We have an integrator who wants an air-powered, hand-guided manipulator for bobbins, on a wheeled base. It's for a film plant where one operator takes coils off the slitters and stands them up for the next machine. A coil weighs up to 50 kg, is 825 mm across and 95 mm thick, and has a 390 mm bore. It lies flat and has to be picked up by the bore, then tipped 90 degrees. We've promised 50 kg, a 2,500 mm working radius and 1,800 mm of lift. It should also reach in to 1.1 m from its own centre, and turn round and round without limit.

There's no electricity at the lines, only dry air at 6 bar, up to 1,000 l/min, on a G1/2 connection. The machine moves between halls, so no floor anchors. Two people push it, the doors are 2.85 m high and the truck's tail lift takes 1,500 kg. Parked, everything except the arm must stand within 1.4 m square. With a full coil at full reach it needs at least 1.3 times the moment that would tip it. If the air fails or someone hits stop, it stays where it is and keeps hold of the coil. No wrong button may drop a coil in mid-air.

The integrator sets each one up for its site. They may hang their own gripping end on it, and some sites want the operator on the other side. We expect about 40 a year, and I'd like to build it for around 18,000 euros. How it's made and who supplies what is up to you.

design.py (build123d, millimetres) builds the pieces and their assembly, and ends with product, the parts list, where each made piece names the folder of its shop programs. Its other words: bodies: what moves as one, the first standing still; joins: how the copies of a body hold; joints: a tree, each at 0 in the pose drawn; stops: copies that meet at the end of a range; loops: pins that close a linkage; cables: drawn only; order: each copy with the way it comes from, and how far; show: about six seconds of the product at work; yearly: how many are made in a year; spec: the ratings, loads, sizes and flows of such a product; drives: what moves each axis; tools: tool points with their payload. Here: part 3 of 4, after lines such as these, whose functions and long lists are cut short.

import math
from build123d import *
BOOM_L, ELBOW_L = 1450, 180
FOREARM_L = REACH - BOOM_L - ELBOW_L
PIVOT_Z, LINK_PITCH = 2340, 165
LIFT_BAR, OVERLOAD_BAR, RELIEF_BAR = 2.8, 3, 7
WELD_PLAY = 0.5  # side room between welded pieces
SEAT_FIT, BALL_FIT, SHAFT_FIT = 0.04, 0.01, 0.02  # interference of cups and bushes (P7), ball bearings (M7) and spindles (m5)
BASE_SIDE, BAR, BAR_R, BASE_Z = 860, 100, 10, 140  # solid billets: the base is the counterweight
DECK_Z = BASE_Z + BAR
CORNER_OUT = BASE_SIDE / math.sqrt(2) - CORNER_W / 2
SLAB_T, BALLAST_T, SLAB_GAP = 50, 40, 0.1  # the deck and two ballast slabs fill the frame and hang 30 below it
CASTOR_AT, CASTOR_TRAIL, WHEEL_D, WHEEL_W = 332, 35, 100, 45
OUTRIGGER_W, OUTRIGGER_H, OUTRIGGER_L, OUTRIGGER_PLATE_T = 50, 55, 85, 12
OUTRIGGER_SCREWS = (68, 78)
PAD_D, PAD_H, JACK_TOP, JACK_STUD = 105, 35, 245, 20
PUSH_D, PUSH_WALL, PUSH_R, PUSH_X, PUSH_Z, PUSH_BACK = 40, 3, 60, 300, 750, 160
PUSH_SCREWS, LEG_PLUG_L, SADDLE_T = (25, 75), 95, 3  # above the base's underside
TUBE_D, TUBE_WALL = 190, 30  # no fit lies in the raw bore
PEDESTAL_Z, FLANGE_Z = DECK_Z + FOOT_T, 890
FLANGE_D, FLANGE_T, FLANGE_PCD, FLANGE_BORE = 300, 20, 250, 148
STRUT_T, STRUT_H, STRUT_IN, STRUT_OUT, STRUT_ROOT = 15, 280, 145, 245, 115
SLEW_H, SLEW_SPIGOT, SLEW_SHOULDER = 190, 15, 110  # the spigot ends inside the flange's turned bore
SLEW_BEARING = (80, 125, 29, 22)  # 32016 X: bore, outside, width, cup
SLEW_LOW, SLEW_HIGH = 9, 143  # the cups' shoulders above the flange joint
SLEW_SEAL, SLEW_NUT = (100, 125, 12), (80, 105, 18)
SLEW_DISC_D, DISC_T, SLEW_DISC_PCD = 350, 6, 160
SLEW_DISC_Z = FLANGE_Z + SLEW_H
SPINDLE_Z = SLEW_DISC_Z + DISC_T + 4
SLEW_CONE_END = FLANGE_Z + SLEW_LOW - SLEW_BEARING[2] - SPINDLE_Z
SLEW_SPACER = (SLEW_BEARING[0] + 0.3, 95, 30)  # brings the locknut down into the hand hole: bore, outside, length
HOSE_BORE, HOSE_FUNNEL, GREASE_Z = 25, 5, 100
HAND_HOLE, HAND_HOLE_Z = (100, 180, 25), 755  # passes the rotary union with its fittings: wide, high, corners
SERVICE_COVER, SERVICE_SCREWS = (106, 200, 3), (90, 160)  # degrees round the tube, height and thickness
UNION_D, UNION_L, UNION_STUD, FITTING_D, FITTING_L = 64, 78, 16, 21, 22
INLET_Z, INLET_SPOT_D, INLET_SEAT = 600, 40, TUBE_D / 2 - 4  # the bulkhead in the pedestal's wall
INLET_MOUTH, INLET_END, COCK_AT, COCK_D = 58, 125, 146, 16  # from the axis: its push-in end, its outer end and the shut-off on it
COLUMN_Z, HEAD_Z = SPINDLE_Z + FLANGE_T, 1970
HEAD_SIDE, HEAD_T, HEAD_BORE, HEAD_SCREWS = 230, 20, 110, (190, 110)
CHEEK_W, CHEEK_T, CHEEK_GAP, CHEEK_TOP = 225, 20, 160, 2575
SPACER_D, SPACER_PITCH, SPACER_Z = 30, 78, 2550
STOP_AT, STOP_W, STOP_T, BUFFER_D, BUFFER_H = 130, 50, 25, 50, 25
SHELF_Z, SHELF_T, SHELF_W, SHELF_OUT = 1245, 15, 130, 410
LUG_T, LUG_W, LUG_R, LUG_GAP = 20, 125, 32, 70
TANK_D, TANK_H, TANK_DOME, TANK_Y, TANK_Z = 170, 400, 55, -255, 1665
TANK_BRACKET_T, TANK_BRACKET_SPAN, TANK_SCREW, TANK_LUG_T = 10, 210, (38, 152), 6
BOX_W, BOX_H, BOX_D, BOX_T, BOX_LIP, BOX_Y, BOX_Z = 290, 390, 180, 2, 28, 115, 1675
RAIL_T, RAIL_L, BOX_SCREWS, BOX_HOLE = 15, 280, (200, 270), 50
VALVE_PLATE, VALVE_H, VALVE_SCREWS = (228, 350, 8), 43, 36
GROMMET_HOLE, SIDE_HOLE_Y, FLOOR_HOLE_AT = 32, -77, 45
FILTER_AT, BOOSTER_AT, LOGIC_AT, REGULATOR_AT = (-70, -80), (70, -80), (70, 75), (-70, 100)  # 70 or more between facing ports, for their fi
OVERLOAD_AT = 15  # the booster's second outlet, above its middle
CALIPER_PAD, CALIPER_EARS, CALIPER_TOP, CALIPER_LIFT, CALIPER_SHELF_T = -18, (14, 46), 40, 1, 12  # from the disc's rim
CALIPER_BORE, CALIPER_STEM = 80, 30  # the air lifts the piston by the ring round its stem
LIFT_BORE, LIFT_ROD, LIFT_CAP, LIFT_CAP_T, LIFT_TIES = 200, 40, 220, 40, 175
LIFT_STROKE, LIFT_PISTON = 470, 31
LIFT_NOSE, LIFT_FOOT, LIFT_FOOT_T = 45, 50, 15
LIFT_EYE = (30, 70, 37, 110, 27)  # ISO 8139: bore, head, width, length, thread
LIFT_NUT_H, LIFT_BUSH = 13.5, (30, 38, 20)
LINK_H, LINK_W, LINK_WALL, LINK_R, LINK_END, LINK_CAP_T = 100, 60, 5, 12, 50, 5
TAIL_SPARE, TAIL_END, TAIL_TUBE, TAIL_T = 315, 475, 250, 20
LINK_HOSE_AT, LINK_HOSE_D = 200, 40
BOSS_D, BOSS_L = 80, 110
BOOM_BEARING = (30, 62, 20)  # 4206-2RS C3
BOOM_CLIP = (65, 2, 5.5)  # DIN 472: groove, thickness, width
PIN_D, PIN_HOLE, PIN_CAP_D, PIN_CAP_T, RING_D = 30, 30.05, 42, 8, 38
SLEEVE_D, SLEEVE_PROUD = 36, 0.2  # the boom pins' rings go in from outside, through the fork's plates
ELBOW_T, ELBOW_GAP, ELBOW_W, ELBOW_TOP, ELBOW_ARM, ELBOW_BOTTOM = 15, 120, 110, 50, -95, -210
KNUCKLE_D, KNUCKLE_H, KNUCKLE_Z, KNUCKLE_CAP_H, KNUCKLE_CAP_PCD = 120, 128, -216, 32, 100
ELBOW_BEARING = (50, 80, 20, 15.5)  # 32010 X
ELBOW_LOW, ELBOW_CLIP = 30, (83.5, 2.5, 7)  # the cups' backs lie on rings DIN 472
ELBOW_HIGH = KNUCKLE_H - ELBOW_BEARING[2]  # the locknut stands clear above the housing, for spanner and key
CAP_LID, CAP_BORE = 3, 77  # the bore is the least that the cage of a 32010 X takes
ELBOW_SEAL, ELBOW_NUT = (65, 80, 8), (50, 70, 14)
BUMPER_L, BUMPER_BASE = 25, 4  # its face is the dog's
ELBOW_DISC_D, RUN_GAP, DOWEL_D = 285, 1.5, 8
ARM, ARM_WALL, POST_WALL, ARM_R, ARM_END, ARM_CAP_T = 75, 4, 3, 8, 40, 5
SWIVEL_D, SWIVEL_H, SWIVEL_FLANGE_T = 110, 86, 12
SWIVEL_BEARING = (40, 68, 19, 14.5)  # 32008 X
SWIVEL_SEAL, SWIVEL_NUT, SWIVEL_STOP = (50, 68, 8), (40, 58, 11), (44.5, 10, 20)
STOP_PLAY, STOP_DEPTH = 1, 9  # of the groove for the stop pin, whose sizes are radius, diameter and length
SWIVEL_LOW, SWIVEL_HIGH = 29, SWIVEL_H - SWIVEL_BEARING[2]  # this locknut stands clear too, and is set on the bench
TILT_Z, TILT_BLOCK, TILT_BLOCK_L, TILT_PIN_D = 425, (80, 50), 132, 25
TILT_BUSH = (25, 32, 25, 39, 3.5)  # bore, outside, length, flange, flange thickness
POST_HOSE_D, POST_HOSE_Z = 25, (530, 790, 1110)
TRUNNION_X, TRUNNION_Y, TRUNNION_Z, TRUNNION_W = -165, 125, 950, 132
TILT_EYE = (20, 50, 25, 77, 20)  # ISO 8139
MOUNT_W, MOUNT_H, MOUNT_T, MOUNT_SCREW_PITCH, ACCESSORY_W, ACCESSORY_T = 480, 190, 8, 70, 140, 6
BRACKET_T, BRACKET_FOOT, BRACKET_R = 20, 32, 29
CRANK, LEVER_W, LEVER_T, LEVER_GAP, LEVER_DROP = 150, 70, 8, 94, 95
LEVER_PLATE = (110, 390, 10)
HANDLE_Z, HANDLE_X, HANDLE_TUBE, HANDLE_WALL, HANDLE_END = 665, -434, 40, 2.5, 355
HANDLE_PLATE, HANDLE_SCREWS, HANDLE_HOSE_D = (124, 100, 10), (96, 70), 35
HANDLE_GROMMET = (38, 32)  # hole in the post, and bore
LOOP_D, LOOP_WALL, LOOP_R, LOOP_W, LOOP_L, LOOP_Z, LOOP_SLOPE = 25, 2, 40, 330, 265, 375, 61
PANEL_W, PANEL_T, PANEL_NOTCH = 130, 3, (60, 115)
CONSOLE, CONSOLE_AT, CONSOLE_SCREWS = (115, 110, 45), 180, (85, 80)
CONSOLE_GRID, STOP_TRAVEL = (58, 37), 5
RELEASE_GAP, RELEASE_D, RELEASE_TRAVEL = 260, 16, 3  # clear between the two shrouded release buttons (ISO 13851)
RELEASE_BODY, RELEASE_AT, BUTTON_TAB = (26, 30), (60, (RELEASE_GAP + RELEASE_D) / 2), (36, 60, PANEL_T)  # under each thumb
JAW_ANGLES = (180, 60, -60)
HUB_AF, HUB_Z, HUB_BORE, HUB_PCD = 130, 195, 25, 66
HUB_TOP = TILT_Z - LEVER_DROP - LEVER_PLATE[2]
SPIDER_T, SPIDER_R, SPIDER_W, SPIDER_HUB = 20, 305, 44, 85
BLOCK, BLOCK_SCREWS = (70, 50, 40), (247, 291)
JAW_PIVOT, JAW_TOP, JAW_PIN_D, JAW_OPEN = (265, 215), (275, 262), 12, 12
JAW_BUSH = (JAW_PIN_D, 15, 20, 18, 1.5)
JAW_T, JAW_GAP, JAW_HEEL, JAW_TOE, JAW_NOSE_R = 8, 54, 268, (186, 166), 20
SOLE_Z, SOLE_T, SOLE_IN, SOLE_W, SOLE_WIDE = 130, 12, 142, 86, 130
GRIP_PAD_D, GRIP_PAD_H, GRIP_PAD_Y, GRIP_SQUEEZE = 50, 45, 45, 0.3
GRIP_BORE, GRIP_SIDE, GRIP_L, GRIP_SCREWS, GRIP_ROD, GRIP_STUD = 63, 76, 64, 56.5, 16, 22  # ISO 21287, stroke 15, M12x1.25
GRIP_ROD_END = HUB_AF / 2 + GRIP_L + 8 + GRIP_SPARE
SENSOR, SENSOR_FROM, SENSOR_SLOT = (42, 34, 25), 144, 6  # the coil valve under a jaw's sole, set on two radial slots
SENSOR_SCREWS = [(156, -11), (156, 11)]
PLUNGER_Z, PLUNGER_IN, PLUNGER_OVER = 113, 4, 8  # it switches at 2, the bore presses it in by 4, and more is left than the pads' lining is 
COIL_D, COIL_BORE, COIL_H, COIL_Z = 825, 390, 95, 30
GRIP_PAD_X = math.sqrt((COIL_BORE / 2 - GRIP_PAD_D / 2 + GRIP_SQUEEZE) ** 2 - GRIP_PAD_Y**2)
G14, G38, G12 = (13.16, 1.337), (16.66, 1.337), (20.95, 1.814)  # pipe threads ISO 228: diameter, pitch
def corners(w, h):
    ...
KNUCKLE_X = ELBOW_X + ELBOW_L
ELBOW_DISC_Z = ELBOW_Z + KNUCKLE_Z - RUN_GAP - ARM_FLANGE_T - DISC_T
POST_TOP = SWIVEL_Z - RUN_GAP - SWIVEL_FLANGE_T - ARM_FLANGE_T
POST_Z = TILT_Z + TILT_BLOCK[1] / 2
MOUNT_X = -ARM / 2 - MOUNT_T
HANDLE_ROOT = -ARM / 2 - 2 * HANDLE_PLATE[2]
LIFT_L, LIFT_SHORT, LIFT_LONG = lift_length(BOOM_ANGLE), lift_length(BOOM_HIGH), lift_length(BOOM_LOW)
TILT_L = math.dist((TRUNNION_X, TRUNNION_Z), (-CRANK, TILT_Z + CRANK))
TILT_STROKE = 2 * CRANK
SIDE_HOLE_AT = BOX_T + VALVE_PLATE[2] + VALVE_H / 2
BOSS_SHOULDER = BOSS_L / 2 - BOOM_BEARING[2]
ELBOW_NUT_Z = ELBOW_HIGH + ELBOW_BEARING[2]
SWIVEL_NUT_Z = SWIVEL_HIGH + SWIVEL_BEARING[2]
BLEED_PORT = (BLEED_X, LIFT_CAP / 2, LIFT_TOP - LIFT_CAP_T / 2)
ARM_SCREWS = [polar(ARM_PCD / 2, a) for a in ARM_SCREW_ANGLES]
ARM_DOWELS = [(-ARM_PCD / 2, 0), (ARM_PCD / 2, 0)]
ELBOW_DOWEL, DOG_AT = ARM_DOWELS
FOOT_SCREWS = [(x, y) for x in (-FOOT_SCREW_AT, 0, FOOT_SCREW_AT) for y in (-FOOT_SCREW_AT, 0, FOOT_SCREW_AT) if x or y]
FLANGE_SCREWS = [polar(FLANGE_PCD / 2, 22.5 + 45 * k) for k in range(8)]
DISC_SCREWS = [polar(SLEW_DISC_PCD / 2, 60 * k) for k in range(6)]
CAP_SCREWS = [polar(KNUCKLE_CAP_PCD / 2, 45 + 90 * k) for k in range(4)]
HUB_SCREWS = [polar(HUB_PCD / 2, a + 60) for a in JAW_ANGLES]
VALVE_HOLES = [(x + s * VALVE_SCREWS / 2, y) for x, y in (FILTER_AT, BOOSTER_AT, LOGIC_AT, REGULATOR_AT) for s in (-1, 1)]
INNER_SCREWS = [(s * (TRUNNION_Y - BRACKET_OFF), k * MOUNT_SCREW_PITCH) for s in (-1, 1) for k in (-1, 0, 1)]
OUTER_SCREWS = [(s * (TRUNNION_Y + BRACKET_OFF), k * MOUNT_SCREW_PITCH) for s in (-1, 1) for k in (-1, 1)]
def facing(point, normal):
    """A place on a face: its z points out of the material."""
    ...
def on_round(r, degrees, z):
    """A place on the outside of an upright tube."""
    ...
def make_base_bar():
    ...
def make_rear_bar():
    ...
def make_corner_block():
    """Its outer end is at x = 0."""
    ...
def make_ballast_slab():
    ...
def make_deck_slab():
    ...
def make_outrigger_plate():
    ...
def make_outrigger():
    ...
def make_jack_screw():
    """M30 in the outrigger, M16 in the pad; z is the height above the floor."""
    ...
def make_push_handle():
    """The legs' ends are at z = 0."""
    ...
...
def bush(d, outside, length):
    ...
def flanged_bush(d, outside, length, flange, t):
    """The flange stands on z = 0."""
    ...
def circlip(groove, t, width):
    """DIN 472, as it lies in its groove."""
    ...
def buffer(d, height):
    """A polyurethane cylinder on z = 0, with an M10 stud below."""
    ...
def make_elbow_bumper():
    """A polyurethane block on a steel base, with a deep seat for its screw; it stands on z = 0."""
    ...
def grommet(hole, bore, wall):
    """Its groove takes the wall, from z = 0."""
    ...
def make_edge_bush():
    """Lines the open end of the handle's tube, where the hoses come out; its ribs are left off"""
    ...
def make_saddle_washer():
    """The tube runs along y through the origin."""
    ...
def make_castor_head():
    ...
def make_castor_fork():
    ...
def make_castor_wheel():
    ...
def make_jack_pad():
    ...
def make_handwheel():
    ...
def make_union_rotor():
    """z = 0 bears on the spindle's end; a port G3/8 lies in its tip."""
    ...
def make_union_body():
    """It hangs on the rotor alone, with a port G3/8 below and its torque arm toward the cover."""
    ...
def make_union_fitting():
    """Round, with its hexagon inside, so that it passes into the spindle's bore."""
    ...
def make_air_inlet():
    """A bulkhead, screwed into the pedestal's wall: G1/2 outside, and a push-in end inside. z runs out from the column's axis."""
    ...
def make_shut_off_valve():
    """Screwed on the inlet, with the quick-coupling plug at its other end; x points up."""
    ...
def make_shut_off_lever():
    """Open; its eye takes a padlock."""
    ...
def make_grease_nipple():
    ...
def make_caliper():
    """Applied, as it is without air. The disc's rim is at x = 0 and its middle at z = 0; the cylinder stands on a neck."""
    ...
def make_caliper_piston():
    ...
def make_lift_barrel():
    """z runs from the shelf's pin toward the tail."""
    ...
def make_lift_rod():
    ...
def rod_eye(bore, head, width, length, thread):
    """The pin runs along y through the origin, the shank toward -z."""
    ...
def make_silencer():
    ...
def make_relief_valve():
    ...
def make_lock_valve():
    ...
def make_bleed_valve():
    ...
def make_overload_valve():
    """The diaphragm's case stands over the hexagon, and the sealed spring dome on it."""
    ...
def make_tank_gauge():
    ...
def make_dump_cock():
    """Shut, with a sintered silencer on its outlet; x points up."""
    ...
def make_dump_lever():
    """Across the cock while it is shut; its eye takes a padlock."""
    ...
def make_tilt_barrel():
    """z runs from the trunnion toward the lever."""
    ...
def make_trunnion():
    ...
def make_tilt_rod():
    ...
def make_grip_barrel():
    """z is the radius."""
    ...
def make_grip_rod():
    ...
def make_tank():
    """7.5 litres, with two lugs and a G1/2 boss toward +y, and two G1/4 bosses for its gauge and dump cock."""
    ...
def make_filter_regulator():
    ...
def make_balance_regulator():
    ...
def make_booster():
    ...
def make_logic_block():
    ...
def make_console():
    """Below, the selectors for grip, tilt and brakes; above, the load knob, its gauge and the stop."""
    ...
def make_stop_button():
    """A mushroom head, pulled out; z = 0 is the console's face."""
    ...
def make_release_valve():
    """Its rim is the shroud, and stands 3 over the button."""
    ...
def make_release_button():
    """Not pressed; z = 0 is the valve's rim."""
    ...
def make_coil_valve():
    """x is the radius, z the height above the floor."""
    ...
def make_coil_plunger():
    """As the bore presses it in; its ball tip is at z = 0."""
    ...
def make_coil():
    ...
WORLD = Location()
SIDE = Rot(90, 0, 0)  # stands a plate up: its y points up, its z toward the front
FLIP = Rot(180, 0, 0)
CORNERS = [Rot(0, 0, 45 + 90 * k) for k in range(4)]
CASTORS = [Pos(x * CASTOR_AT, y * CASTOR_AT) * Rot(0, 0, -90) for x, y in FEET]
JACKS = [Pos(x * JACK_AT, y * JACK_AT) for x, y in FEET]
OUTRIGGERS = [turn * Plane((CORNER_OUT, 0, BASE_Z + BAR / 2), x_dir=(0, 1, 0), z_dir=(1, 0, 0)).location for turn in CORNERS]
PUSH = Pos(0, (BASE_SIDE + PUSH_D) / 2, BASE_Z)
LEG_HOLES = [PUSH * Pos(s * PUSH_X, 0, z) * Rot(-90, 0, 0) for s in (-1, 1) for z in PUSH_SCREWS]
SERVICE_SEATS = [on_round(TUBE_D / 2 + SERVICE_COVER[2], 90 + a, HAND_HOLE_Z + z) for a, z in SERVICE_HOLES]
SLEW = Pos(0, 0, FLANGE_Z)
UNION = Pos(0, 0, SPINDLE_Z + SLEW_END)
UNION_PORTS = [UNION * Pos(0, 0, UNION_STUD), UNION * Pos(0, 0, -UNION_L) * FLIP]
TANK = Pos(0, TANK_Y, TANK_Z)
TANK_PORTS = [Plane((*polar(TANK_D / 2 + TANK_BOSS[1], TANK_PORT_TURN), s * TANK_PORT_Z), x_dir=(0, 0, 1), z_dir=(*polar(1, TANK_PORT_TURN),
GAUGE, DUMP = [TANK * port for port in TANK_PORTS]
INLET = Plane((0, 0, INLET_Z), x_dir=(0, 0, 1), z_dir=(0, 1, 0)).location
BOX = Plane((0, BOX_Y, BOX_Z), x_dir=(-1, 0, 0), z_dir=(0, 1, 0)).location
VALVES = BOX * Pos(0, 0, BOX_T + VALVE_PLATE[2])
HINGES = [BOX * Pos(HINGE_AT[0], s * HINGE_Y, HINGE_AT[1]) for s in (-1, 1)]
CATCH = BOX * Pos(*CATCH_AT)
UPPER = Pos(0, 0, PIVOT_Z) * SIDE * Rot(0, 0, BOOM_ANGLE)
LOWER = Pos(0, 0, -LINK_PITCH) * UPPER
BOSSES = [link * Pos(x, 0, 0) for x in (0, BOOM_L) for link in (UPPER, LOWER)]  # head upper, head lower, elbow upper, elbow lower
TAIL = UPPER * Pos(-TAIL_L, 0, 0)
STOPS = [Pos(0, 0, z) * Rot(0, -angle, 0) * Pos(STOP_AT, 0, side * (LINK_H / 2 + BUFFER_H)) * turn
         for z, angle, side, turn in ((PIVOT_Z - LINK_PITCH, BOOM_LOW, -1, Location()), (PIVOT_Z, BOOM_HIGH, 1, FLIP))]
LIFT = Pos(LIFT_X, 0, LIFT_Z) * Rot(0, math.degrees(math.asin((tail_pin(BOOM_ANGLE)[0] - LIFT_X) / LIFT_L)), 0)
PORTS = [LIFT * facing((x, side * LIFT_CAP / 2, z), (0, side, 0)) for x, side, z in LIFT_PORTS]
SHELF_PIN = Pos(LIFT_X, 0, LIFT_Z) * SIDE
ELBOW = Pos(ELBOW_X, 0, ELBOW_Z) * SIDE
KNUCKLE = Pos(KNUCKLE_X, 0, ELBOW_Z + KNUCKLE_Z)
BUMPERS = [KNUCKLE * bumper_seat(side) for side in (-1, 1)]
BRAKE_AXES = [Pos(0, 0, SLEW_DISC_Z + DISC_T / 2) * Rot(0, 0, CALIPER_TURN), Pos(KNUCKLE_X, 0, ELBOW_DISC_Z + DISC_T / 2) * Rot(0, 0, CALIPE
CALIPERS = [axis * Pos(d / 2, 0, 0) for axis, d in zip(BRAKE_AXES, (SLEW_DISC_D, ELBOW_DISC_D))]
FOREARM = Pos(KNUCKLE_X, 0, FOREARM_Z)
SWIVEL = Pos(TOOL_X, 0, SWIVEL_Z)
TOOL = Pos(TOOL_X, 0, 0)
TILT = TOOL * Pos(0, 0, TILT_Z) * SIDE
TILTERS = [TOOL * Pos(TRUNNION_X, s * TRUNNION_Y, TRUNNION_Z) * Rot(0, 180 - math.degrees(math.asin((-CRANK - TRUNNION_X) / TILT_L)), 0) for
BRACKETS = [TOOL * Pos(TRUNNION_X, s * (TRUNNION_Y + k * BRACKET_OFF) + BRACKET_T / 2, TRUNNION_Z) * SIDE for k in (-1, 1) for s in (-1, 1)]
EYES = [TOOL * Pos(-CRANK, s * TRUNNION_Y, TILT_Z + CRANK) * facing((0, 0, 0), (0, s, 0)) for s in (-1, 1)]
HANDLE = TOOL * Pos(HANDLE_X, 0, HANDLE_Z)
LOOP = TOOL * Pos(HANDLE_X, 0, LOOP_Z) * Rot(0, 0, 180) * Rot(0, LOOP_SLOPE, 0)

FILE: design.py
STOP_BUTTON = LOOP * Pos(CONSOLE_AT - CONSOLE_GRID[0] / 2, CONSOLE_GRID[1], PANEL_T / 2 + CONSOLE[2])
RELEASES = [LOOP * Pos(RELEASE_AT[0], s * RELEASE_AT[1], -LOOP_D / 2) for s in (-1, 1)]
JAWS = [TOOL * Rot(0, 0, a) for a in JAW_ANGLES]
PLUNGER = JAWS[0] * facing((COIL_BORE / 2, 0, PLUNGER_Z), (1, 0, 0))
GRIPS = [jaw * Pos(0, 0, JAW_TOP[1]) * Rot(0, 90, 0) for jaw in JAWS]
PINS = [*[(boss, CHEEK_GAP / 2 + CHEEK_T + SLEEVE_PROUD) for boss in BOSSES[:2]], *[(boss, ELBOW_GAP / 2 + ELBOW_T + SLEEVE_PROUD) for boss in BOSSES[2:]],
        (TAIL, LINK_W / 2 + TAIL_T), (SHELF_PIN, LUG_GAP / 2 + LUG_T), (TILT, TRUNNION_Y + LEVER_GAP / 2 + LEVER_T)]


def on_post(x, z):
    """A plate across the post, its z toward +x."""
    return TOOL * Plane((x, 0, z), x_dir=(0, 1, 0), z_dir=(1, 0, 0)).location


def both(place, z):
    """Two places on a pin, z from its middle and facing outward: the front one first."""
    return [place * turn * Pos(0, 0, z) for turn in (Location(), FLIP)]


def spread(piece, place, points, z=0, turn=Location()):
    return [place * Pos(x, y, z) * turn * piece for x, y in points]


def placed(piece, places):
    return [place * piece for place in places]


if __name__ == "__main__":
    assembly = Compound(children=[
        *placed(make_base_bar(), [Rot(0, 0, a) * Pos(0, (BAR - BASE_SIDE) / 2, BASE_Z + BAR / 2) for a in (0, 90, 270)]),  # Base bar
        Rot(0, 0, 180) * Pos(0, (BAR - BASE_SIDE) / 2, BASE_Z + BAR / 2) * make_rear_bar(),  # Rear bar-1
        *placed(make_corner_block(), [turn * Pos(CORNER_OUT, 0, BASE_Z + BAR / 2) for turn in CORNERS]),  # Corner block
        *placed(make_ballast_slab(), [Pos(0, 0, DECK_Z - SLAB_T - k * BALLAST_T) for k in (2, 1)]),  # Ballast slab
        Pos(0, 0, DECK_Z - SLAB_T) * make_deck_slab(),  # Deck slab-1
        *placed(make_outrigger_plate(), OUTRIGGERS),  # Outrigger plate
        *placed(make_outrigger(), [turn * Pos(CORNER_OUT + OUTRIGGER_PLATE_T, 0, BASE_Z + BAR / 2) for turn in CORNERS]),  # Outrigger
        *placed(cap_screw(10, 30), [place * Pos(x, y, OUTRIGGER_PLATE_T) for place in OUTRIGGERS for x, y in corners(*OUTRIGGER_SCREWS)]),  # Outrigger screw
        *placed(make_jack_screw(), JACKS),  # Jack screw
        *placed(make_jack_pad(), JACKS),  # Jack pad
        *placed(make_handwheel(), [jack * Pos(0, 0, JACK_TOP) for jack in JACKS]),  # Handwheel
        *placed(dowel(5, 30), [jack * facing((-15, 0, JACK_TOP + 9), (1, 0, 0)) for jack in JACKS]),  # Handwheel pin
        *placed(make_castor_head(), CASTORS),  # Castor head
        *placed(make_castor_fork(), CASTORS),  # Castor fork
        *placed(make_castor_wheel(), [castor * Pos(CASTOR_TRAIL, 0, WHEEL_D / 2) * SIDE for castor in CASTORS]),  # Castor wheel
        *placed(cap_screw(16, 100), [castor * Pos(0, 0, DECK_Z - 17) for castor in CASTORS]),  # Castor screw
        PUSH * make_push_handle(),  # Push handle-1
        *spread(make_leg_plug(), PUSH, [(-PUSH_X, 0), (PUSH_X, 0)]),  # Leg plug
        *placed(make_saddle_washer(), LEG_HOLES),  # Saddle washer
        *placed(cap_screw(10, 60), [hole * Pos(0, 0, PUSH_D / 2 + SADDLE_T) for hole in LEG_HOLES]),  # Push handle screw

        Pos(0, 0, DECK_Z) * make_foot_plate(),  # Foot plate-1
        *spread(cap_screw(16, 55), WORLD, FOOT_SCREWS, PEDESTAL_Z),  # Foot plate screw
        Pos(0, 0, PEDESTAL_Z) * make_pedestal_tube(),  # Pedestal tube-1
        *placed(make_strut(), [turn * Pos(0, STRUT_T / 2, PEDESTAL_Z) * SIDE for turn in CORNERS]),  # Strut
        SLEW * make_pedestal_flange(),  # Pedestal flange-1
        *spread(cap_screw(16, 30), SLEW, FLANGE_SCREWS, -FLANGE_T / 2, FLIP),  # Slew flange screw
        SLEW * make_slew_housing(),  # Slew housing-1
        *placed(taper_cup(*SLEW_BEARING), [SLEW * Pos(0, 0, SLEW_HIGH), SLEW * Pos(0, 0, SLEW_LOW) * FLIP]),  # Slew cup
        *placed(taper_cone(*SLEW_BEARING), [SLEW * Pos(0, 0, SLEW_HIGH), SLEW * Pos(0, 0, SLEW_LOW) * FLIP]),  # Slew cone
        SLEW * Pos(0, 0, SLEW_H) * FLIP * lip_seal(*SLEW_SEAL),  # Slew seal-1
        SLEW * on_round(TUBE_D / 2 + 0.2, 90, GREASE_Z) * make_grease_nipple(),  # Grease nipple-1
        Pos(0, 0, SLEW_DISC_Z) * make_slew_disc(),  # Slew disc-1
        *spread(sunk_screw(6, 16), WORLD, DISC_SCREWS, SLEW_DISC_Z + DISC_T),  # Disc screw
        Pos(0, 0, SPINDLE_Z) * make_slew_spindle(),  # Slew spindle-1
        Pos(0, 0, SPINDLE_Z + SLEW_CONE_END) * FLIP * make_slew_spacer(),  # Slew spacer-1
        Pos(0, 0, SPINDLE_Z + SLEW_CONE_END - SLEW_SPACER[2]) * FLIP * locknut(*SLEW_NUT),  # Slew locknut-1
        UNION * make_union_rotor(),  # Union rotor-1
        UNION * make_union_body(),  # Union body-1
        *placed(make_union_fitting(), UNION_PORTS),  # Union fitting
        Pos(0, 0, HAND_HOLE_Z) * Rot(0, 0, 90 - SERVICE_COVER[0] / 2) * make_service_cover(),  # Service cover-1
        *placed(button_screw(6, 12), SERVICE_SEATS),  # Cover screw
        INLET * make_air_inlet(),  # Air inlet-1
        INLET * make_shut_off_valve(),  # Shut-off valve-1
        INLET * make_shut_off_lever(),  # Shut-off lever-1

        Pos(0, 0, COLUMN_Z) * make_column_tube(),  # Column tube-1
        Pos(0, 0, HEAD_Z - HEAD_T) * make_column_plate(),  # Column plate-1
        Pos(0, 0, SHELF_Z - SHELF_T) * make_shelf(),  # Shelf-1
        Pos(0, SHELF_T / 2, SHELF_Z - SHELF_T) * SIDE * make_shelf_gusset(),  # Shelf gusset-1
        *placed(make_shelf_lug(), [SHELF_PIN * Pos(0, 0, z) for z in (LUG_GAP / 2, -LUG_GAP / 2 - LUG_T)]),  # Shelf lug
        *placed(make_tank_bracket(), [Pos(0, 0, TANK_Z + z) for z in (TANK_BRACKET_SPAN / 2 - TANK_BRACKET_T, -TANK_BRACKET_SPAN / 2)]),  # Tank bracket
        *placed(make_box_rail(), [Pos(0, 0, BOX_Z + (s * BOX_SCREWS[1] - RAIL_T) / 2) for s in (1, -1)]),  # Box rail
        BRAKE_AXES[0] * Pos(0, 0, CALIPER_TOP) * make_slew_brake_shelf(),  # Slew brake shelf-1
        *placed(make_caliper(), CALIPERS),  # Caliper
        *placed(make_caliper_piston(), [caliper * Pos(CALIPER_PAD, 0, 0) for caliper in CALIPERS]),  # Caliper piston
        *placed(cap_screw(8, 25), [caliper * Pos(CALIPER_EARS[0], s * CALIPER_EARS[1], CALIPER_TOP + CALIPER_SHELF_T) for caliper in CALIPERS for s in (-1, 1)]),  # Caliper screw
        TANK * make_tank(),  # Tank-1
        GAUGE * make_tank_gauge(),  # Tank gauge-1
        DUMP * make_dump_cock(),  # Dump cock-1
        DUMP * make_dump_lever(),  # Dump lever-1
        *placed(cap_screw(8, 16), [facing((x * TANK_SCREW[0], -TANK_SCREW[1], TANK_Z + s * (TANK_BRACKET_SPAN / 2 + TANK_LUG_T)), (0, 0, s)) for s in (1, -1) for x in (-1, 1)]),  # Tank screw
        BOX * make_box_shell(),  # Box shell-1
        BOX * Pos(0, BOX_H / 2, BOX_D / 2) * SIDE * make_box_roof(),  # Box roof-1
        BOX * Pos(0, -BOX_H / 2, BOX_D / 2) * Rot(-90, 0, 0) * make_box_floor(),  # Box floor-1
        BOX * Pos(0, 0, BOX_D) * make_box_door(),  # Box door-1
        *placed(grommet(GROMMET_HOLE, 26, BOX_T), [BOX * facing((BOX_W / 2 - BOX_T, SIDE_HOLE_Y, SIDE_HOLE_AT), (1, 0, 0)), BOX * facing((0, -BOX_H / 2, FLOOR_HOLE_AT), (0, 1, 0))]),  # Box grommet
        BOX * grommet(BOX_HOLE, 43, BOX_T + VALVE_PLATE[2]),  # Back grommet-1
        *placed(make_hinge_pin(), HINGES),  # Hinge pin
        *placed(make_hinge_cap(), HINGES),  # Hinge cap
        CATCH * make_catch_block(),  # Catch block-1
        CATCH * make_catch_wing(),  # Catch wing-1
        BOX * Pos(0, 0, BOX_T) * make_valve_plate(),  # Valve plate-1
        *spread(cap_screw(8, 25), VALVES, corners(*BOX_SCREWS)),  # Box screw
        VALVES * Pos(*FILTER_AT) * make_filter_regulator(),  # Filter regulator-1
        VALVES * Pos(*REGULATOR_AT) * make_balance_regulator(),  # Balance regulator-1
        VALVES * Pos(*BOOSTER_AT) * make_booster(),  # Booster-1
        VALVES * Pos(*BOOSTER_AT) * Pos(0, OVERLOAD_AT, VALVE_H) * make_overload_valve(),  # Overload valve-1
        VALVES * Pos(*LOGIC_AT) * make_logic_block(),  # Logic block-1
        *spread(cap_screw(6, 50), VALVES, VALVE_HOLES, VALVE_H),  # Valve screw

        Pos(0, 0, HEAD_Z) * make_head_plate(),  # Head plate-1
        *spread(cap_screw(16, 40), WORLD, corners(*HEAD_SCREWS), HEAD_Z + HEAD_T),  # Head screw
        *placed(make_cheek(), [Rot(0, 0, a) * Pos(0, -CHEEK_GAP / 2, PIVOT_Z) * SIDE for a in (0, 180)]),  # Cheek
        *placed(make_head_spacer(), [Pos(k * SPACER_PITCH, 0, SPACER_Z) * SIDE for k in (-1, 0, 1)]),  # Head spacer
        *placed(sunk_screw(10, 35), [end for k in (-1, 0, 1) for end in both(Pos(k * SPACER_PITCH, 0, SPACER_Z) * SIDE, CHEEK_GAP / 2 + CHEEK_T)]),  # Spacer screw
        *placed(make_stop_bar(), [stop * Pos(0, 0, -STOP_T) for stop in STOPS]),  # Stop bar
        *placed(buffer(BUFFER_D, BUFFER_H), STOPS),  # Buffer

        UPPER * make_upper_link(),  # Upper link-1
        LOWER * make_lower_link(),  # Lower link-1
        *placed(make_link_cap(), [link * Plane((x, 0, 0), x_dir=(0, 1, 0), z_dir=(x, 0, 0)).location for link, back in ((UPPER, TAIL_TUBE), (LOWER, LINK_END)) for x in (-back, BOOM_L + LINK_END)]),  # Link cap
        *placed(make_tail_plate(), both(UPPER, LINK_W / 2)),  # Tail plate
        *placed(make_link_boss(), BOSSES),  # Link boss
        *spread(grommet(LINK_HOSE_D, 34, LINK_WALL), LOWER, [(LINK_HOSE_AT, 0), (BOOM_L - LINK_HOSE_AT, 0)], -LINK_W / 2),  # Link grommet
        *placed(circlip(*BOOM_CLIP), [end for boss in BOSSES for end in both(boss, BOSS_SHOULDER - BOOM_CLIP[1])]),  # Boom circlip
        *placed(ball_outer(*BOOM_BEARING), [end for boss in BOSSES for end in both(boss, BOSS_SHOULDER)]),  # Boom outer ring
        *placed(ball_inner(*BOOM_BEARING), [end for boss in BOSSES for end in both(boss, BOSS_SHOULDER)]),  # Boom inner ring
        *placed(make_distance_tube(), [boss * Pos(0, 0, -BOSS_SHOULDER) for boss in BOSSES]),  # Distance tube
        *placed(make_head_ring(), [end for boss in BOSSES[:2] for end in both(boss, BOSS_L / 2)]),  # Head ring
        *placed(make_elbow_ring(), [end for boss in BOSSES[2:] for end in both(boss, BOSS_L / 2)]),  # Elbow ring
        *placed(make_head_pin(), BOSSES[:2]),  # Head pin
        *placed(make_elbow_pin(), BOSSES[2:]),  # Elbow pin
        TAIL * make_tail_pin(),  # Tail pin-1
        SHELF_PIN * make_shelf_pin(),  # Shelf pin-1
        TILT * make_tilt_pin(),  # Tilt pin-1
        *placed(make_pin_cap(), [end for pin, half in PINS for end in both(pin, half)]),  # Pin cap
        *placed(sunk_screw(10, 25), [end for pin, half in PINS for end in both(pin, half + PIN_CAP_T)]),  # Pin screw
        *placed(make_tail_ring(), both(TAIL, LIFT_EYE[2] / 2)),  # Tail ring

        *placed(make_cylinder_lug(), [LIFT * Rot(-90, 0, 0) * Pos(0, 0, z) for z in (WELD_PLAY - LUG_GAP / 2, LUG_GAP / 2 - WELD_PLAY - LUG_T)]),  # Cylinder lug

        *placed(bush(*LIFT_BUSH), both(SHELF_PIN, LUG_GAP / 2 - WELD_PLAY - LUG_T)),  # Cylinder bush
        LIFT * Pos(0, 0, LIFT_FOOT) * make_cylinder_foot(),  # Cylinder foot-1
        *spread(cap_screw(12, 35), LIFT, corners(LIFT_TIES, LIFT_TIES), LIFT_FOOT, FLIP),  # Cylinder screw
        LIFT * make_lift_barrel(),  # Lift barrel-1
        LIFT * make_lift_rod(),  # Lift rod-1
        LIFT * Pos(0, 0, LIFT_L - LIFT_EYE[3] - LIFT_NUT_H) * nut(LIFT_EYE[4], 41, LIFT_NUT_H),  # Lift rod nut-1
        LIFT * Pos(0, 0, LIFT_L) * rod_eye(*LIFT_EYE),  # Lift rod eye-1
        PORTS[0] * make_silencer(),  # Silencer-1
        PORTS[1] * make_relief_valve(),  # Relief valve-1
        PORTS[2] * make_lock_valve(),  # Lock valve-1
        LIFT * facing(BLEED_PORT, (0, 1, 0)) * make_bleed_valve(),  # Bleed valve-1

        ELBOW * Pos(0, 0, ELBOW_GAP / 2) * make_front_elbow_plate(),  # Front elbow plate-1
        ELBOW * Pos(0, 0, -ELBOW_GAP / 2 - ELBOW_T) * make_rear_elbow_plate(),  # Rear elbow plate-1
        ELBOW * Pos(0, -LINK_PITCH / 2, 0) * make_elbow_tie(),  # Elbow tie-1
        *placed(sunk_screw(8, 30), both(ELBOW * Pos(0, -LINK_PITCH / 2, 0), ELBOW_GAP / 2 + ELBOW_T)),  # Tie screw
        KNUCKLE * make_elbow_housing(),  # Elbow housing-1
        BRAKE_AXES[1] * Pos(0, 0, CALIPER_TOP) * make_elbow_brake_shelf(),  # Elbow brake shelf-1
        *placed(circlip(*ELBOW_CLIP), [KNUCKLE * Pos(0, 0, z) for z in (ELBOW_HIGH - ELBOW_CLIP[1], ELBOW_LOW)]),  # Elbow circlip
        *placed(taper_cup(*ELBOW_BEARING), [KNUCKLE * Pos(0, 0, ELBOW_HIGH), KNUCKLE * Pos(0, 0, ELBOW_LOW) * FLIP]),  # Elbow cup
        *placed(taper_cone(*ELBOW_BEARING), [KNUCKLE * Pos(0, 0, ELBOW_HIGH), KNUCKLE * Pos(0, 0, ELBOW_LOW) * FLIP]),  # Elbow cone
        KNUCKLE * lip_seal(*ELBOW_SEAL),  # Elbow seal-1
        KNUCKLE * make_elbow_spindle(),  # Elbow spindle-1
        KNUCKLE * Pos(0, 0, ELBOW_NUT_Z) * locknut(*ELBOW_NUT),  # Elbow locknut-1
        KNUCKLE * Pos(0, 0, KNUCKLE_H) * make_elbow_cap(),  # Elbow cap-1
        KNUCKLE * Pos(0, 0, KNUCKLE_H + KNUCKLE_CAP_H - CAP_LID) * grommet(GROMMET_HOLE, 26, CAP_LID),  # Cap grommet-1
        *spread(cap_screw(6, 35), KNUCKLE, CAP_SCREWS, KNUCKLE_H + KNUCKLE_CAP_H - 6.5),  # Elbow cap screw
        KNUCKLE * make_stop_block(),  # Stop block-1
        *placed(make_elbow_bumper(), BUMPERS),  # Elbow bumper
        *placed(cap_screw(5, 10), [bumper * Pos(0, 0, BUMPER_BASE) for bumper in BUMPERS]),  # Bumper screw
        KNUCKLE * Pos(*DOG_AT, -RUN_GAP) * make_elbow_dog(),  # Elbow dog-1
        Pos(KNUCKLE_X, 0, ELBOW_DISC_Z) * make_elbow_disc(),  # Elbow disc-1

        FOREARM * make_forearm_tube(),  # Forearm tube-1
        *placed(make_forearm_cap(), [FOREARM * facing((x, 0, 0), (x, 0, 0)) for x in (-ARM_END, FOREARM_L + ARM_END)]),  # Forearm cap
        *placed(make_arm_flange(), [FOREARM * Pos(0, 0, ARM / 2), SWIVEL * Pos(0, 0, SWIVEL_H), TOOL * Pos(0, 0, POST_TOP)]),  # Arm flange
        *placed(dowel(DOWEL_D, 20), [FOREARM * Pos(*ELBOW_DOWEL, ARM / 2 + 11), *[place * Pos(x, y, z) for place, z in ((SWIVEL, SWIVEL_H - 11), (TOOL, POST_TOP + 6)) for x, y in ARM_DOWELS]]),  # Flange dowel
        *spread(cap_screw(10, 35), FOREARM, ARM_SCREWS, ARM / 2, FLIP),  # Forearm screw
        *spread(cap_screw(10, 25), FOREARM * Pos(FOREARM_L, 0, 0), ARM_SCREWS, -ARM / 2),  # Swivel screw
        SWIVEL * make_swivel_housing(),  # Swivel housing-1
        *placed(taper_cup(*SWIVEL_BEARING), [SWIVEL * Pos(0, 0, SWIVEL_HIGH), SWIVEL * Pos(0, 0, SWIVEL_LOW) * FLIP]),  # Swivel cup
        *placed(taper_cone(*SWIVEL_BEARING), [SWIVEL * Pos(0, 0, SWIVEL_HIGH), SWIVEL * Pos(0, 0, SWIVEL_LOW) * FLIP]),  # Swivel cone
        SWIVEL * lip_seal(*SWIVEL_SEAL),  # Swivel seal-1
        SWIVEL * Pos(SWIVEL_STOP[0], 0, STOP_DEPTH - 1 - SWIVEL_STOP[2]) * dowel(SWIVEL_STOP[1] + SHAFT_FIT, SWIVEL_STOP[2]),  # Swivel stop pin-1
        SWIVEL * make_swivel_spindle(),  # Swivel spindle-1
        SWIVEL * Pos(0, 0, SWIVEL_NUT_Z) * locknut(*SWIVEL_NUT),  # Swivel locknut-1
        *spread(cap_screw(10, 25), TOOL, ARM_SCREWS, POST_TOP, FLIP),  # Post screw

        TOOL * Pos(0, 0, POST_Z) * make_post_tube(),  # Post tube-1
        *placed(grommet(POST_HOSE_D, 18, POST_WALL), [on_post(-ARM / 2, z) for z in POST_HOSE_Z]),  # Post grommet
        on_post(-ARM / 2, HANDLE_Z) * grommet(*HANDLE_GROMMET, POST_WALL),  # Handle grommet-1
        TILT * make_tilt_block(),  # Tilt block-1
        *placed(flanged_bush(*TILT_BUSH), both(TILT, TILT_BLOCK_L / 2)),  # Tilt bush
        on_post(MOUNT_X, TRUNNION_Z) * make_tilt_mount(),  # Tilt mount-1
        on_post(ARM / 2, TRUNNION_Z) * make_accessory_plate(),  # Accessory plate-1
        *spread(cap_screw(10, 25), on_post(MOUNT_X, TRUNNION_Z), INNER_SCREWS + OUTER_SCREWS, MOUNT_T),  # Bracket screw
        *placed(make_trunnion_bracket(), BRACKETS),  # Trunnion bracket
        *placed(bush(*TILT_BUSH[:2], BRACKET_T), BRACKETS),  # Trunnion bush
        *placed(make_tilt_barrel(), TILTERS),  # Tilt barrel
        *placed(make_trunnion(), TILTERS),  # Trunnion
        *placed(make_tilt_rod(), TILTERS),  # Tilt rod
        *placed(nut(TILT_EYE[4], 30, 10), [tilter * Pos(0, 0, TILT_L - TILT_EYE[3] - 10) for tilter in TILTERS]),  # Tilt rod nut
        *placed(rod_eye(*TILT_EYE), [tilter * Pos(0, 0, TILT_L) for tilter in TILTERS]),  # Tilt rod eye

        on_post(-ARM / 2 - HANDLE_PLATE[2], HANDLE_Z) * make_handle_pad(),  # Handle pad-1
        on_post(ARM / 2, HANDLE_Z) * make_spare_pad(),  # Spare pad-1
        on_post(HANDLE_ROOT, HANDLE_Z) * make_handle_plate(),  # Handle plate-1
        *spread(cap_screw(10, 20), on_post(HANDLE_ROOT, HANDLE_Z), corners(*HANDLE_SCREWS), 0, FLIP),  # Handle screw
        HANDLE * SIDE * make_handle_arm(),  # Handle arm-1
        HANDLE * Plane((0, 0, 0), x_dir=(0, 0, -1), z_dir=(0, 1, 0)).location * make_handle_drop(),  # Handle drop-1
        TOOL * Pos(HANDLE_X, 0, HANDLE_END) * make_edge_bush(),  # Edge bush-1
        LOOP * make_handle_loop(),  # Handle loop-1
        LOOP * Pos(0, 0, -PANEL_T / 2) * make_handle_panel(),  # Handle panel-1
        LOOP * Pos(CONSOLE_AT, 0, PANEL_T / 2) * make_console(),  # Console-1
        STOP_BUTTON * make_stop_button(),  # Stop button-1
        *spread(button_screw(6, 12), LOOP * Pos(CONSOLE_AT, 0, 0), corners(*CONSOLE_SCREWS), -PANEL_T / 2, FLIP),  # Console screw
        *placed(make_button_tab(), [release * FLIP for release in RELEASES]),  # Button tab
        *placed(make_release_valve(), RELEASES),  # Release valve
        *placed(make_release_button(), [release * Pos(0, 0, RELEASE_BODY[1]) for release in RELEASES]),  # Release button
        *placed(button_screw(6, 12), [release * FLIP * Pos(0, 0, BUTTON_TAB[2]) for release in RELEASES]),  # Release screw

        *placed(make_tilt_lever(), [TILT * Pos(0, 0, s * (TRUNNION_Y + k * (LEVER_GAP + LEVER_T) / 2) - LEVER_T / 2) for k in (-1, 1) for s in (1, -1)]),  # Tilt lever
        TOOL * Pos(0, 0, HUB_TOP) * make_lever_plate(),  # Lever plate-1
        *placed(make_eye_ring(), [end for eye in EYES for end in both(eye, TILT_EYE[2] / 2)]),  # Eye ring
        *placed(shoulder_screw(TILT_EYE[0], LEVER_GAP + 2 * LEVER_T, 16, 22, 30, 14), [eye * Pos(0, 0, LEVER_GAP / 2 + LEVER_T) for eye in EYES]),  # Eye bolt
        *placed(nut(16, 24, 14.8, 4.8), [eye * FLIP * Pos(0, 0, LEVER_GAP / 2 + LEVER_T) for eye in EYES]),  # Eye nut
        TOOL * Pos(0, 0, HUB_Z) * make_gripper_hub(),  # Gripper hub-1
        *spread(cap_screw(12, 35), TOOL, HUB_SCREWS, HUB_TOP + LEVER_PLATE[2]),  # Hub screw
        TOOL * Pos(0, 0, HUB_Z - SPIDER_T) * make_spider(),  # Spider-1
        *spread(cap_screw(12, 40), TOOL, HUB_SCREWS, HUB_Z - SPIDER_T, FLIP),  # Spider screw
        *placed(make_pivot_block(), [jaw * Pos(0, 0, HUB_Z) for jaw in JAWS]),  # Pivot block
        *placed(cap_screw(10, 35), [jaw * Pos(r, 0, HUB_Z - SPIDER_T) * FLIP for jaw in JAWS for r in BLOCK_SCREWS]),  # Block screw
        *placed(flanged_bush(*JAW_BUSH), [end for jaw in JAWS for end in both(jaw * SIDE * Pos(*JAW_PIVOT), BLOCK[1] / 2)]),  # Jaw bush
        *placed(make_grip_barrel(), GRIPS),  # Grip barrel
        *placed(make_grip_rod(), GRIPS),  # Grip rod
        *placed(cap_screw(6, 70), [grip * Pos(x, y, HUB_AF / 2 + GRIP_L - 6) for grip in GRIPS for x, y in corners(GRIP_SCREWS, GRIP_SCREWS)]),  # Grip screw
        *placed(nut(12, 18, 6), [grip * Pos(0, 0, GRIP_ROD_END) for grip in GRIPS]),  # Grip rod nut
        *placed(make_jaw_pusher(), [jaw * Pos(0, 0, JAW_TOP[1]) * SIDE for jaw in JAWS]),  # Jaw pusher
        *placed(make_jaw_plate(), [jaw * SIDE * Pos(0, 0, z) for jaw in JAWS for z in (JAW_GAP / 2, -JAW_GAP / 2 - JAW_T)]),  # Jaw plate
        *placed(make_jaw_sole(), [jaw * Pos(0, 0, SOLE_Z) for jaw in JAWS]),  # Jaw sole
        *placed(buffer(GRIP_PAD_D, GRIP_PAD_H), [jaw * Pos(GRIP_PAD_X, s * GRIP_PAD_Y, SOLE_Z) * FLIP for jaw in JAWS for s in (-1, 1)]),  # Grip pad
        *placed(shoulder_screw(JAW_PIN_D, JAW_GAP + 2 * JAW_T, 10, 16, 18, 9), [jaw * SIDE * Pos(*pin, JAW_GAP / 2 + JAW_T) for jaw in JAWS for pin in (JAW_PIVOT, JAW_TOP)]),  # Jaw bolt
        *placed(nut(10, 16, 8.4, 3), [jaw * SIDE * Pos(*pin, -JAW_GAP / 2 - JAW_T) * FLIP for jaw in JAWS for pin in (JAW_PIVOT, JAW_TOP)]),  # Jaw nut
        JAWS[0] * make_coil_valve(),  # Coil valve-1
        PLUNGER * make_coil_plunger(),  # Coil plunger-1
        *spread(cap_screw(5, 35), JAWS[0], SENSOR_SCREWS, SOLE_Z - SENSOR[2], FLIP),  # Coil valve screw
        TOOL * Pos(0, 0, COIL_Z) * make_coil(),  # Coil-1
    ])


# ======== Pieces
ORANGE, YELLOW, DARK = "#d47a16 paint", "#dcdc1e paint", "#22262a paint"
S235, S355, C45, SHAFT = "mild steel S235", "structural steel S355", "steel C45", "alloy steel 42CrMo4"


def made(material, finish, *names):
    return {name: {"folder": name.lower().replace(" ", "_"), "material": material, "finish": finish} for name in names}


def standard(size, *names, finish="blackened steel"):
    return {name: {"bought": size, "finish": finish} for name in names}


def unit(name, grams, finish, material="steel", threads=()):
    return {"bought": name, "grams": grams, "finish": finish, "material": material, **({"threads": list(threads)} if threads else {})}


def thread(male, d, pitch, start, end):
    """From and to are points, or heights on the piece's axis."""
    return {"male": male, "d": d, "pitch": pitch, "from": start if isinstance(start, tuple) else (0, 0, start), "to": end if isinstance(end, tuple) else (0, 0, end)}


LIFT_CYLINDER = f"tie-rod air cylinder, low friction, adjustable end cushions (40 J), three ports in the rod cap, bore 200, rod 40, stroke {LIFT_STROKE}, 10 bar"
TILT_CYLINDER = f"tie-rod air cylinder with centre trunnion, end cushions, meter-out throttles and pilot checks with manual vent, bore 100, stroke {TILT_STROKE}, 10 bar"
GRIP_CYLINDER = "compact air cylinder ISO 21287 with pilot check and manual vent, bore 63, stroke 15, 10 bar"
CALIPER = f"spring brake cylinder with floating caliper, 1500 N applied by spring, released by air at 4.5 bar, bore {CALIPER_BORE}, for a 6 mm disc"
SHUT_OFF = "lockable venting shut-off cock G1/2 with quick-coupling plug DN 10, 10 bar"
DUMP_COCK = "dump cock G1/4 with silencer, lockable open, 16 bar"
VALVE_STATION = "hand valve station G1/4: latching stop button, load knob with gauge and stop, grip, tilt and brake selectors, run-piloted tilt feed, two-hand block with set-down interlock"
RELEASE_VALVE = f"3/2 push-button valve M5 with shroud, normally shut, spring return, travel {RELEASE_TRAVEL}"
COIL_VALVE = f"3/2 valve M5 with sprung ball-tip overtravel plunger and mounting slots, normally shut, spring return, switches at 2, travel {PLUNGER_IN + PLUNGER_OVER}"
DOOR_HINGE, DOOR_CATCH = "weld-on hinge 12 x 60 with stop at 120 degrees", "weld-on quarter-turn catch with wing and friction spring"
CASTOR = "bolt-hole swivel castor, cast polyamide wheel 100 x 45, 700 kg"
UNION_NAME = "rotary union for air with torque arm, axial ports G3/8, bore 12, rotor M27x2, 10 bar"
LIFT_STUD, TILT_STUD = LIFT_L - LIFT_EYE[3] - LIFT_NUT_H, TILT_L - TILT_EYE[3] - 10

pieces = {  # every screw goes in with medium thread locker, and the tapered bearings are packed with grease
    **made(S235, YELLOW, "Base bar", "Rear bar", "Corner block", "Ballast slab", "Deck slab"),
    **made(S235, "#788390 paint", "Outrigger plate", "Outrigger"),
    **made(C45, "zinc steel", "Jack screw"),
    **made(S235, "#3a9ab8 paint", "Push handle", "Leg plug"),
    **made(S235, ORANGE, "Foot plate", "Service cover", "Strut", "Column plate", "Shelf", "Shelf gusset", "Shelf lug", "Cylinder lug", "Cylinder foot", "Tank bracket",
           "Slew brake shelf", "Head plate", "Stop bar", "Link cap", "Elbow cap", "Elbow brake shelf", "Forearm cap", "Tilt mount", "Accessory plate",
           "Handle plate", "Handle pad", "Spare pad", "Handle arm", "Handle drop", "Handle loop", "Handle panel", "Button tab", "Lever plate"),
    **made(S355, ORANGE, "Pedestal tube", "Pedestal flange", "Slew spindle", "Column tube", "Cheek", "Upper link", "Lower link", "Link boss",
           "Tail plate", "Front elbow plate", "Rear elbow plate", "Elbow housing", "Stop block", "Forearm tube", "Arm flange", "Swivel housing", "Post tube", "Tilt block", "Tilt lever"),
    **made("ductile iron", ORANGE, "Slew housing"),
    **made(SHAFT, ORANGE, "Elbow spindle", "Swivel spindle"),
    **made(S235, DARK, "Box rail"),
    **made("stainless steel 304", "stainless steel", "Slew disc", "Elbow disc"),
    **made("steel DC01", "#e4e2e8 paint", "Box shell", "Box roof", "Box floor", "Box door"),
    **made("aluminium 5052-H32", "aluminium", "Valve plate"),
    **made(SHAFT, "steel", "Head pin", "Elbow pin", "Tail pin", "Shelf pin", "Tilt pin"),
    **made(S235, "zinc steel", "Head spacer", "Elbow tie", "Head ring", "Elbow ring", "Distance tube", "Tail ring", "Eye ring", "Pin cap"),
    **made(S355, "steel", "Slew spacer"),
    **made(SHAFT, "blackened steel", "Elbow dog"),
    **made(C45, "blackened steel", "Jaw pusher"),
    **made("aluminium 6061-T6", "#2c2c38 anodised aluminium", "Gripper hub", "Trunnion bracket"),
    **made("aluminium 6061-T6", "#24485a anodised aluminium", "Spider"),
    **made("aluminium 6061-T6", "#2f8fa8 anodised aluminium", "Pivot block"),
    **made(S235, YELLOW, "Jaw plate"),
    **made(S235, "#4c5424 paint", "Jaw sole"),

    **standard("ISO4762 M5x10", "Bumper screw"), **standard("ISO4762 M5x35", "Coil valve screw"),
    **standard("ISO4762 M6x35", "Elbow cap screw"), **standard("ISO4762 M6x50", "Valve screw"), **standard("ISO4762 M6x70", "Grip screw"),
    **standard("ISO4762 M8x16", "Tank screw"), **standard("ISO4762 M8x25", "Caliper screw", "Box screw"),
    **standard("ISO4762 M10x20", "Handle screw"), **standard("ISO4762 M10x25", "Swivel screw", "Post screw", "Bracket screw"), **standard("ISO4762 M10x30", "Outrigger screw"),
    **standard("ISO4762 M10x35", "Forearm screw", "Block screw"), **standard("ISO4762 M10x60", "Push handle screw"),
    **standard("ISO4762 M12x35", "Cylinder screw", "Hub screw"), **standard("ISO4762 M12x40", "Spider screw"),
    **standard("ISO4762 M16x30", "Slew flange screw"), **standard("ISO4762 M16x40", "Head screw"),
    **standard("ISO4762 M16x55", "Foot plate screw"), **standard("ISO4762 M16x100", "Castor screw"),
    **standard("ISO10642 M6x16", "Disc screw"), **standard("ISO10642 M8x30", "Tie screw"), **standard("ISO10642 M10x35", "Spacer screw"),
    **standard("ISO10642 M10x25", "Pin screw", finish="zinc steel"),
    **standard("ISO7380 M6x12", "Console screw", "Release screw", "Cover screw"),
    **standard("ISO2338 8x20", "Flange dowel", finish="steel"),
    **standard("ISO4035 M12x1.25", "Grip rod nut"), **standard("ISO4035 M20x1.5", "Tilt rod nut"),
    **standard("ISO7040 M10", "Jaw nut"), **standard("ISO7040 M16", "Eye nut"),

    "Handwheel pin": unit("spring pin ISO 8752 5 x 30", 3, "blackened steel"),
    "Elbow bumper": unit("polyurethane block bumper 40 x 20 x 25, 90 Shore A, on a steel base, for a screw M5", 35, "black rubber", "rubber"),
    "Swivel stop pin": unit("hardened dowel DIN 6325 10 x 20", 12, "steel", "bearing steel 100Cr6"),
    "Boom circlip": {**unit("circlip DIN 472 62 x 2", 11, "blackened steel", "spring steel"), "flexible": True},
    "Elbow circlip": {**unit("circlip DIN 472 80 x 2.5", 22, "blackened steel", "spring steel"), "flexible": True},
    "Hinge pin": unit(DOOR_HINGE, 45, "#e4e2e8 paint", S235),
    "Hinge cap": unit(DOOR_HINGE, 40, "#e4e2e8 paint", S235),
    "Catch block": unit(DOOR_CATCH, 75, "#e4e2e8 paint", S235),
    "Catch wing": unit(DOOR_CATCH, 30, "blackened steel"),
    "Saddle washer": unit("saddle washer for tube 40, M10", 9, "zinc steel"),
    "Edge bush": unit("ribbed open bush for square tube 40 x 2.5", 3, "black plastic", "LDPE"),
    "Handle grommet": unit("grommet for a hole of 38, bore 32, wall 3", 5, "black rubber", "rubber NBR"),
    "Box grommet": unit("grommet for a hole of 32, bore 26, wall 2", 4, "black rubber", "rubber NBR"),
    "Back grommet": unit("grommet for a hole of 50, bore 43, wall 10", 11, "black rubber", "rubber NBR"),
    "Link grommet": unit("grommet for a hole of 40, bore 34, wall 5", 6, "black rubber", "rubber NBR"),
    "Post grommet": unit("grommet for a hole of 25, bore 18, wall 3", 3, "black rubber", "rubber NBR"),
    "Cap grommet": unit("grommet for a hole of 32, bore 26, wall 3", 4, "black rubber", "rubber NBR"),
    "Jack pad": unit("swivel levelling pad 105, M16 socket, 30 kN", 850, "#59616b paint", threads=[thread(False, 16, 2, PAD_H, PAD_H - 21)]),
    "Handwheel": unit("disc handwheel 100 with steel hub, bored 14 and cross-drilled", 220, "black plastic", "bakelite"),
    "Castor head": unit(CASTOR, 700, "zinc steel", threads=[thread(False, 16, 2, BASE_Z, 120)]),
    "Castor fork": unit(CASTOR, 800, "zinc steel"),
    "Castor wheel": unit(CASTOR, 450, "black plastic", "PA6"),
    "Slew cup": unit("tapered roller bearing 32016 X, 80 x 125 x 29", 400, "steel"),
    "Slew cone": unit("tapered roller bearing 32016 X, 80 x 125 x 29", 880, "steel"),
    "Elbow cup": unit("tapered roller bearing 32010 X, 50 x 80 x 20", 120, "steel"),
    "Elbow cone": unit("tapered roller bearing 32010 X, 50 x 80 x 20", 250, "steel"),
    "Boom outer ring": unit("double-row ball bearing 4206-2RS C3, 30 x 62 x 20", 205, "steel"),
    "Boom inner ring": unit("double-row ball bearing 4206-2RS C3, 30 x 62 x 20", 85, "steel"),
    "Swivel cup": unit("tapered roller bearing 32008 X, 40 x 68 x 19", 90, "steel"),
    "Swivel cone": unit("tapered roller bearing 32008 X, 40 x 68 x 19", 180, "steel"),
    "Slew seal": unit("lip seal DIN 3760 A 100 x 125 x 12", 60, "black rubber", "rubber NBR"),
    "Elbow seal": unit("lip seal DIN 3760 A 65 x 80 x 8", 18, "black rubber", "rubber NBR"),
    "Swivel seal": unit("lip seal DIN 3760 A 50 x 68 x 8", 16, "black rubber", "rubber NBR"),
    "Slew locknut": unit("bearing locknut with locking screw KMK 16, M80x2", 450, "steel", threads=[thread(False, SLEW_NUT[0], 2, 0, SLEW_NUT[2])]),
    "Elbow locknut": unit("bearing locknut with locking screw KMK 10, M50x1.5", 170, "steel", threads=[thread(False, ELBOW_NUT[0], 1.5, 0, ELBOW_NUT[2])]),
    "Swivel locknut": unit("bearing locknut with locking screw KMK 8, M40x1.5", 110, "steel", threads=[thread(False, SWIVEL_NUT[0], 1.5, 0, SWIVEL_NUT[2])]),
    "Grease nipple": unit("grease nipple DIN 71412 A M10x1.5", 8, "zinc steel", threads=[thread(True, 10, 1.5, 0, -7)]),
    "Union rotor": unit(UNION_NAME, 220, "steel", threads=[thread(True, 27, 2, 0, UNION_STUD), thread(False, *G38, UNION_STUD, UNION_STUD - 12)]),
    "Union body": unit(UNION_NAME, 510, "aluminium", "aluminium", [thread(False, *G38, -UNION_L, 12 - UNION_L)]),
    "Union fitting": unit("push-in fitting G3/8 for a 12 mm hose, round, with inner hexagon", 30, "nickel", "brass CW617N", [thread(True, *G38, 0, -9)]),
    "Air inlet": unit("bulkhead connector M27x2, G1/2 to push-in 12", 230, "nickel", "brass CW617N",
                      [thread(True, 27, 2, INLET_SEAT, TUBE_D / 2 - TUBE_WALL + 2), thread(True, *G12, INLET_END - 13, INLET_END)]),
    "Shut-off valve": unit(SHUT_OFF, 260, "nickel", "brass CW617N", [thread(False, *G12, INLET_END - 13, INLET_END + 1)]),
    "Shut-off lever": unit(SHUT_OFF, 70, "#c0281e paint", "brass CW617N"),
    "Caliper": unit(CALIPER, 1700, DARK, "aluminium", [thread(False, 8, 1.25, (CALIPER_EARS[0], s * CALIPER_EARS[1], CALIPER_TOP), (CALIPER_EARS[0], s * CALIPER_EARS[1], CALIPER_TOP - 16)) for s in (-1, 1)]),
    "Caliper piston": unit(CALIPER, 370, "#b8a848 paint", "aluminium"),
    "Tank": unit("air receiver 7.5 litres, 11 bar, EN 286-1, with safety valve, drain plug and two bosses G1/4", 5500, ORANGE,
                 threads=[thread(False, *G14, tuple(port.position), tuple((port * Pos(0, 0, -12)).position)) for port in TANK_PORTS]),
    "Tank gauge": unit("pressure gauge 40, 0 to 10 bar, G1/4 at the back", 70, "black plastic", "brass CW617N", [thread(True, *G14, 0, -9)]),
    "Dump cock": unit(DUMP_COCK, 90, "nickel", "brass CW617N", [thread(True, *G14, 0, -9)]),
    "Dump lever": unit(DUMP_COCK, 25, "#c0281e paint", "brass CW617N"),
    "Filter regulator": unit("filter regulator G1/2 with gauge, sensing port and a check valve in its outlet, 10 bar", 550, "aluminium", "aluminium"),
    "Balance regulator": unit("precision pressure regulator G1/4 with gauge and locking knob, 0.1 to 2.5 bar", 300, "aluminium", "aluminium"),
    "Booster": unit("pilot-operated volume booster G1/2, 1:1, relieving, with a second outlet", 600, "aluminium", "aluminium",
                    [thread(False, *G12, (0, OVERLOAD_AT, VALVE_H), (0, OVERLOAD_AT, VALVE_H - 15))]),
    "Overload valve": unit(f"diaphragm relief valve G1/2 without pop action, sealed at {OVERLOAD_BAR} bar, shut again at 2.9, 2000 l/min", 220, "aluminium", "aluminium", [thread(True, *G12, 0, -12)]),
    "Logic block": unit("air logic manifold with supply-loss, run, shuttle, release and brake valves, set-down comparator and 0.5 s timer", 650, "aluminium", "aluminium"),
    "Console": unit(VALVE_STATION, 1200, ORANGE, "aluminium",
                    [thread(False, 6, 1, (x, y, 0), (x, y, 12)) for x, y in corners(*CONSOLE_SCREWS)]),
    "Stop button": unit(VALVE_STATION, 25, "#c0281e plastic", "PA6"),
    "Release valve": unit(RELEASE_VALVE, 35, "#303034 anodised aluminium", "aluminium", [thread(False, 6, 1, 0, 11)]),
    "Release button": unit(RELEASE_VALVE, 2, "black plastic", "PA6"),
    "Coil valve": unit(COIL_VALVE, 85, "#303034 anodised aluminium", "aluminium"),
    "Coil plunger": unit(COIL_VALVE, 5, "steel"),
    "Buffer": unit("polyurethane buffer 50 x 25 with stud M10", 85, "black rubber", "rubber", [thread(True, 10, 1.5, 0, -12)]),
    "Grip pad": unit("polyurethane-lined steel stop 50 x 45, core 35, with stud M10", 370, "#7fc4a4 plastic", "rubber", [thread(True, 10, 1.5, 0, -12)]),
    "Cylinder bush": unit("sintered bronze bush ISO 2795 30 x 38 x 20", 57, "bronze", "sintered bronze"),
    "Trunnion bush": unit("sintered bronze bush ISO 2795 25 x 32 x 20", 42, "bronze", "sintered bronze"),
    "Tilt bush": unit("flanged sintered bronze bush ISO 2795 25 x 32 x 25", 62, "bronze", "sintered bronze"),
    "Jaw bush": unit("flanged sintered bronze bush 12 x 15 x 20", 9, "bronze", "sintered bronze"),
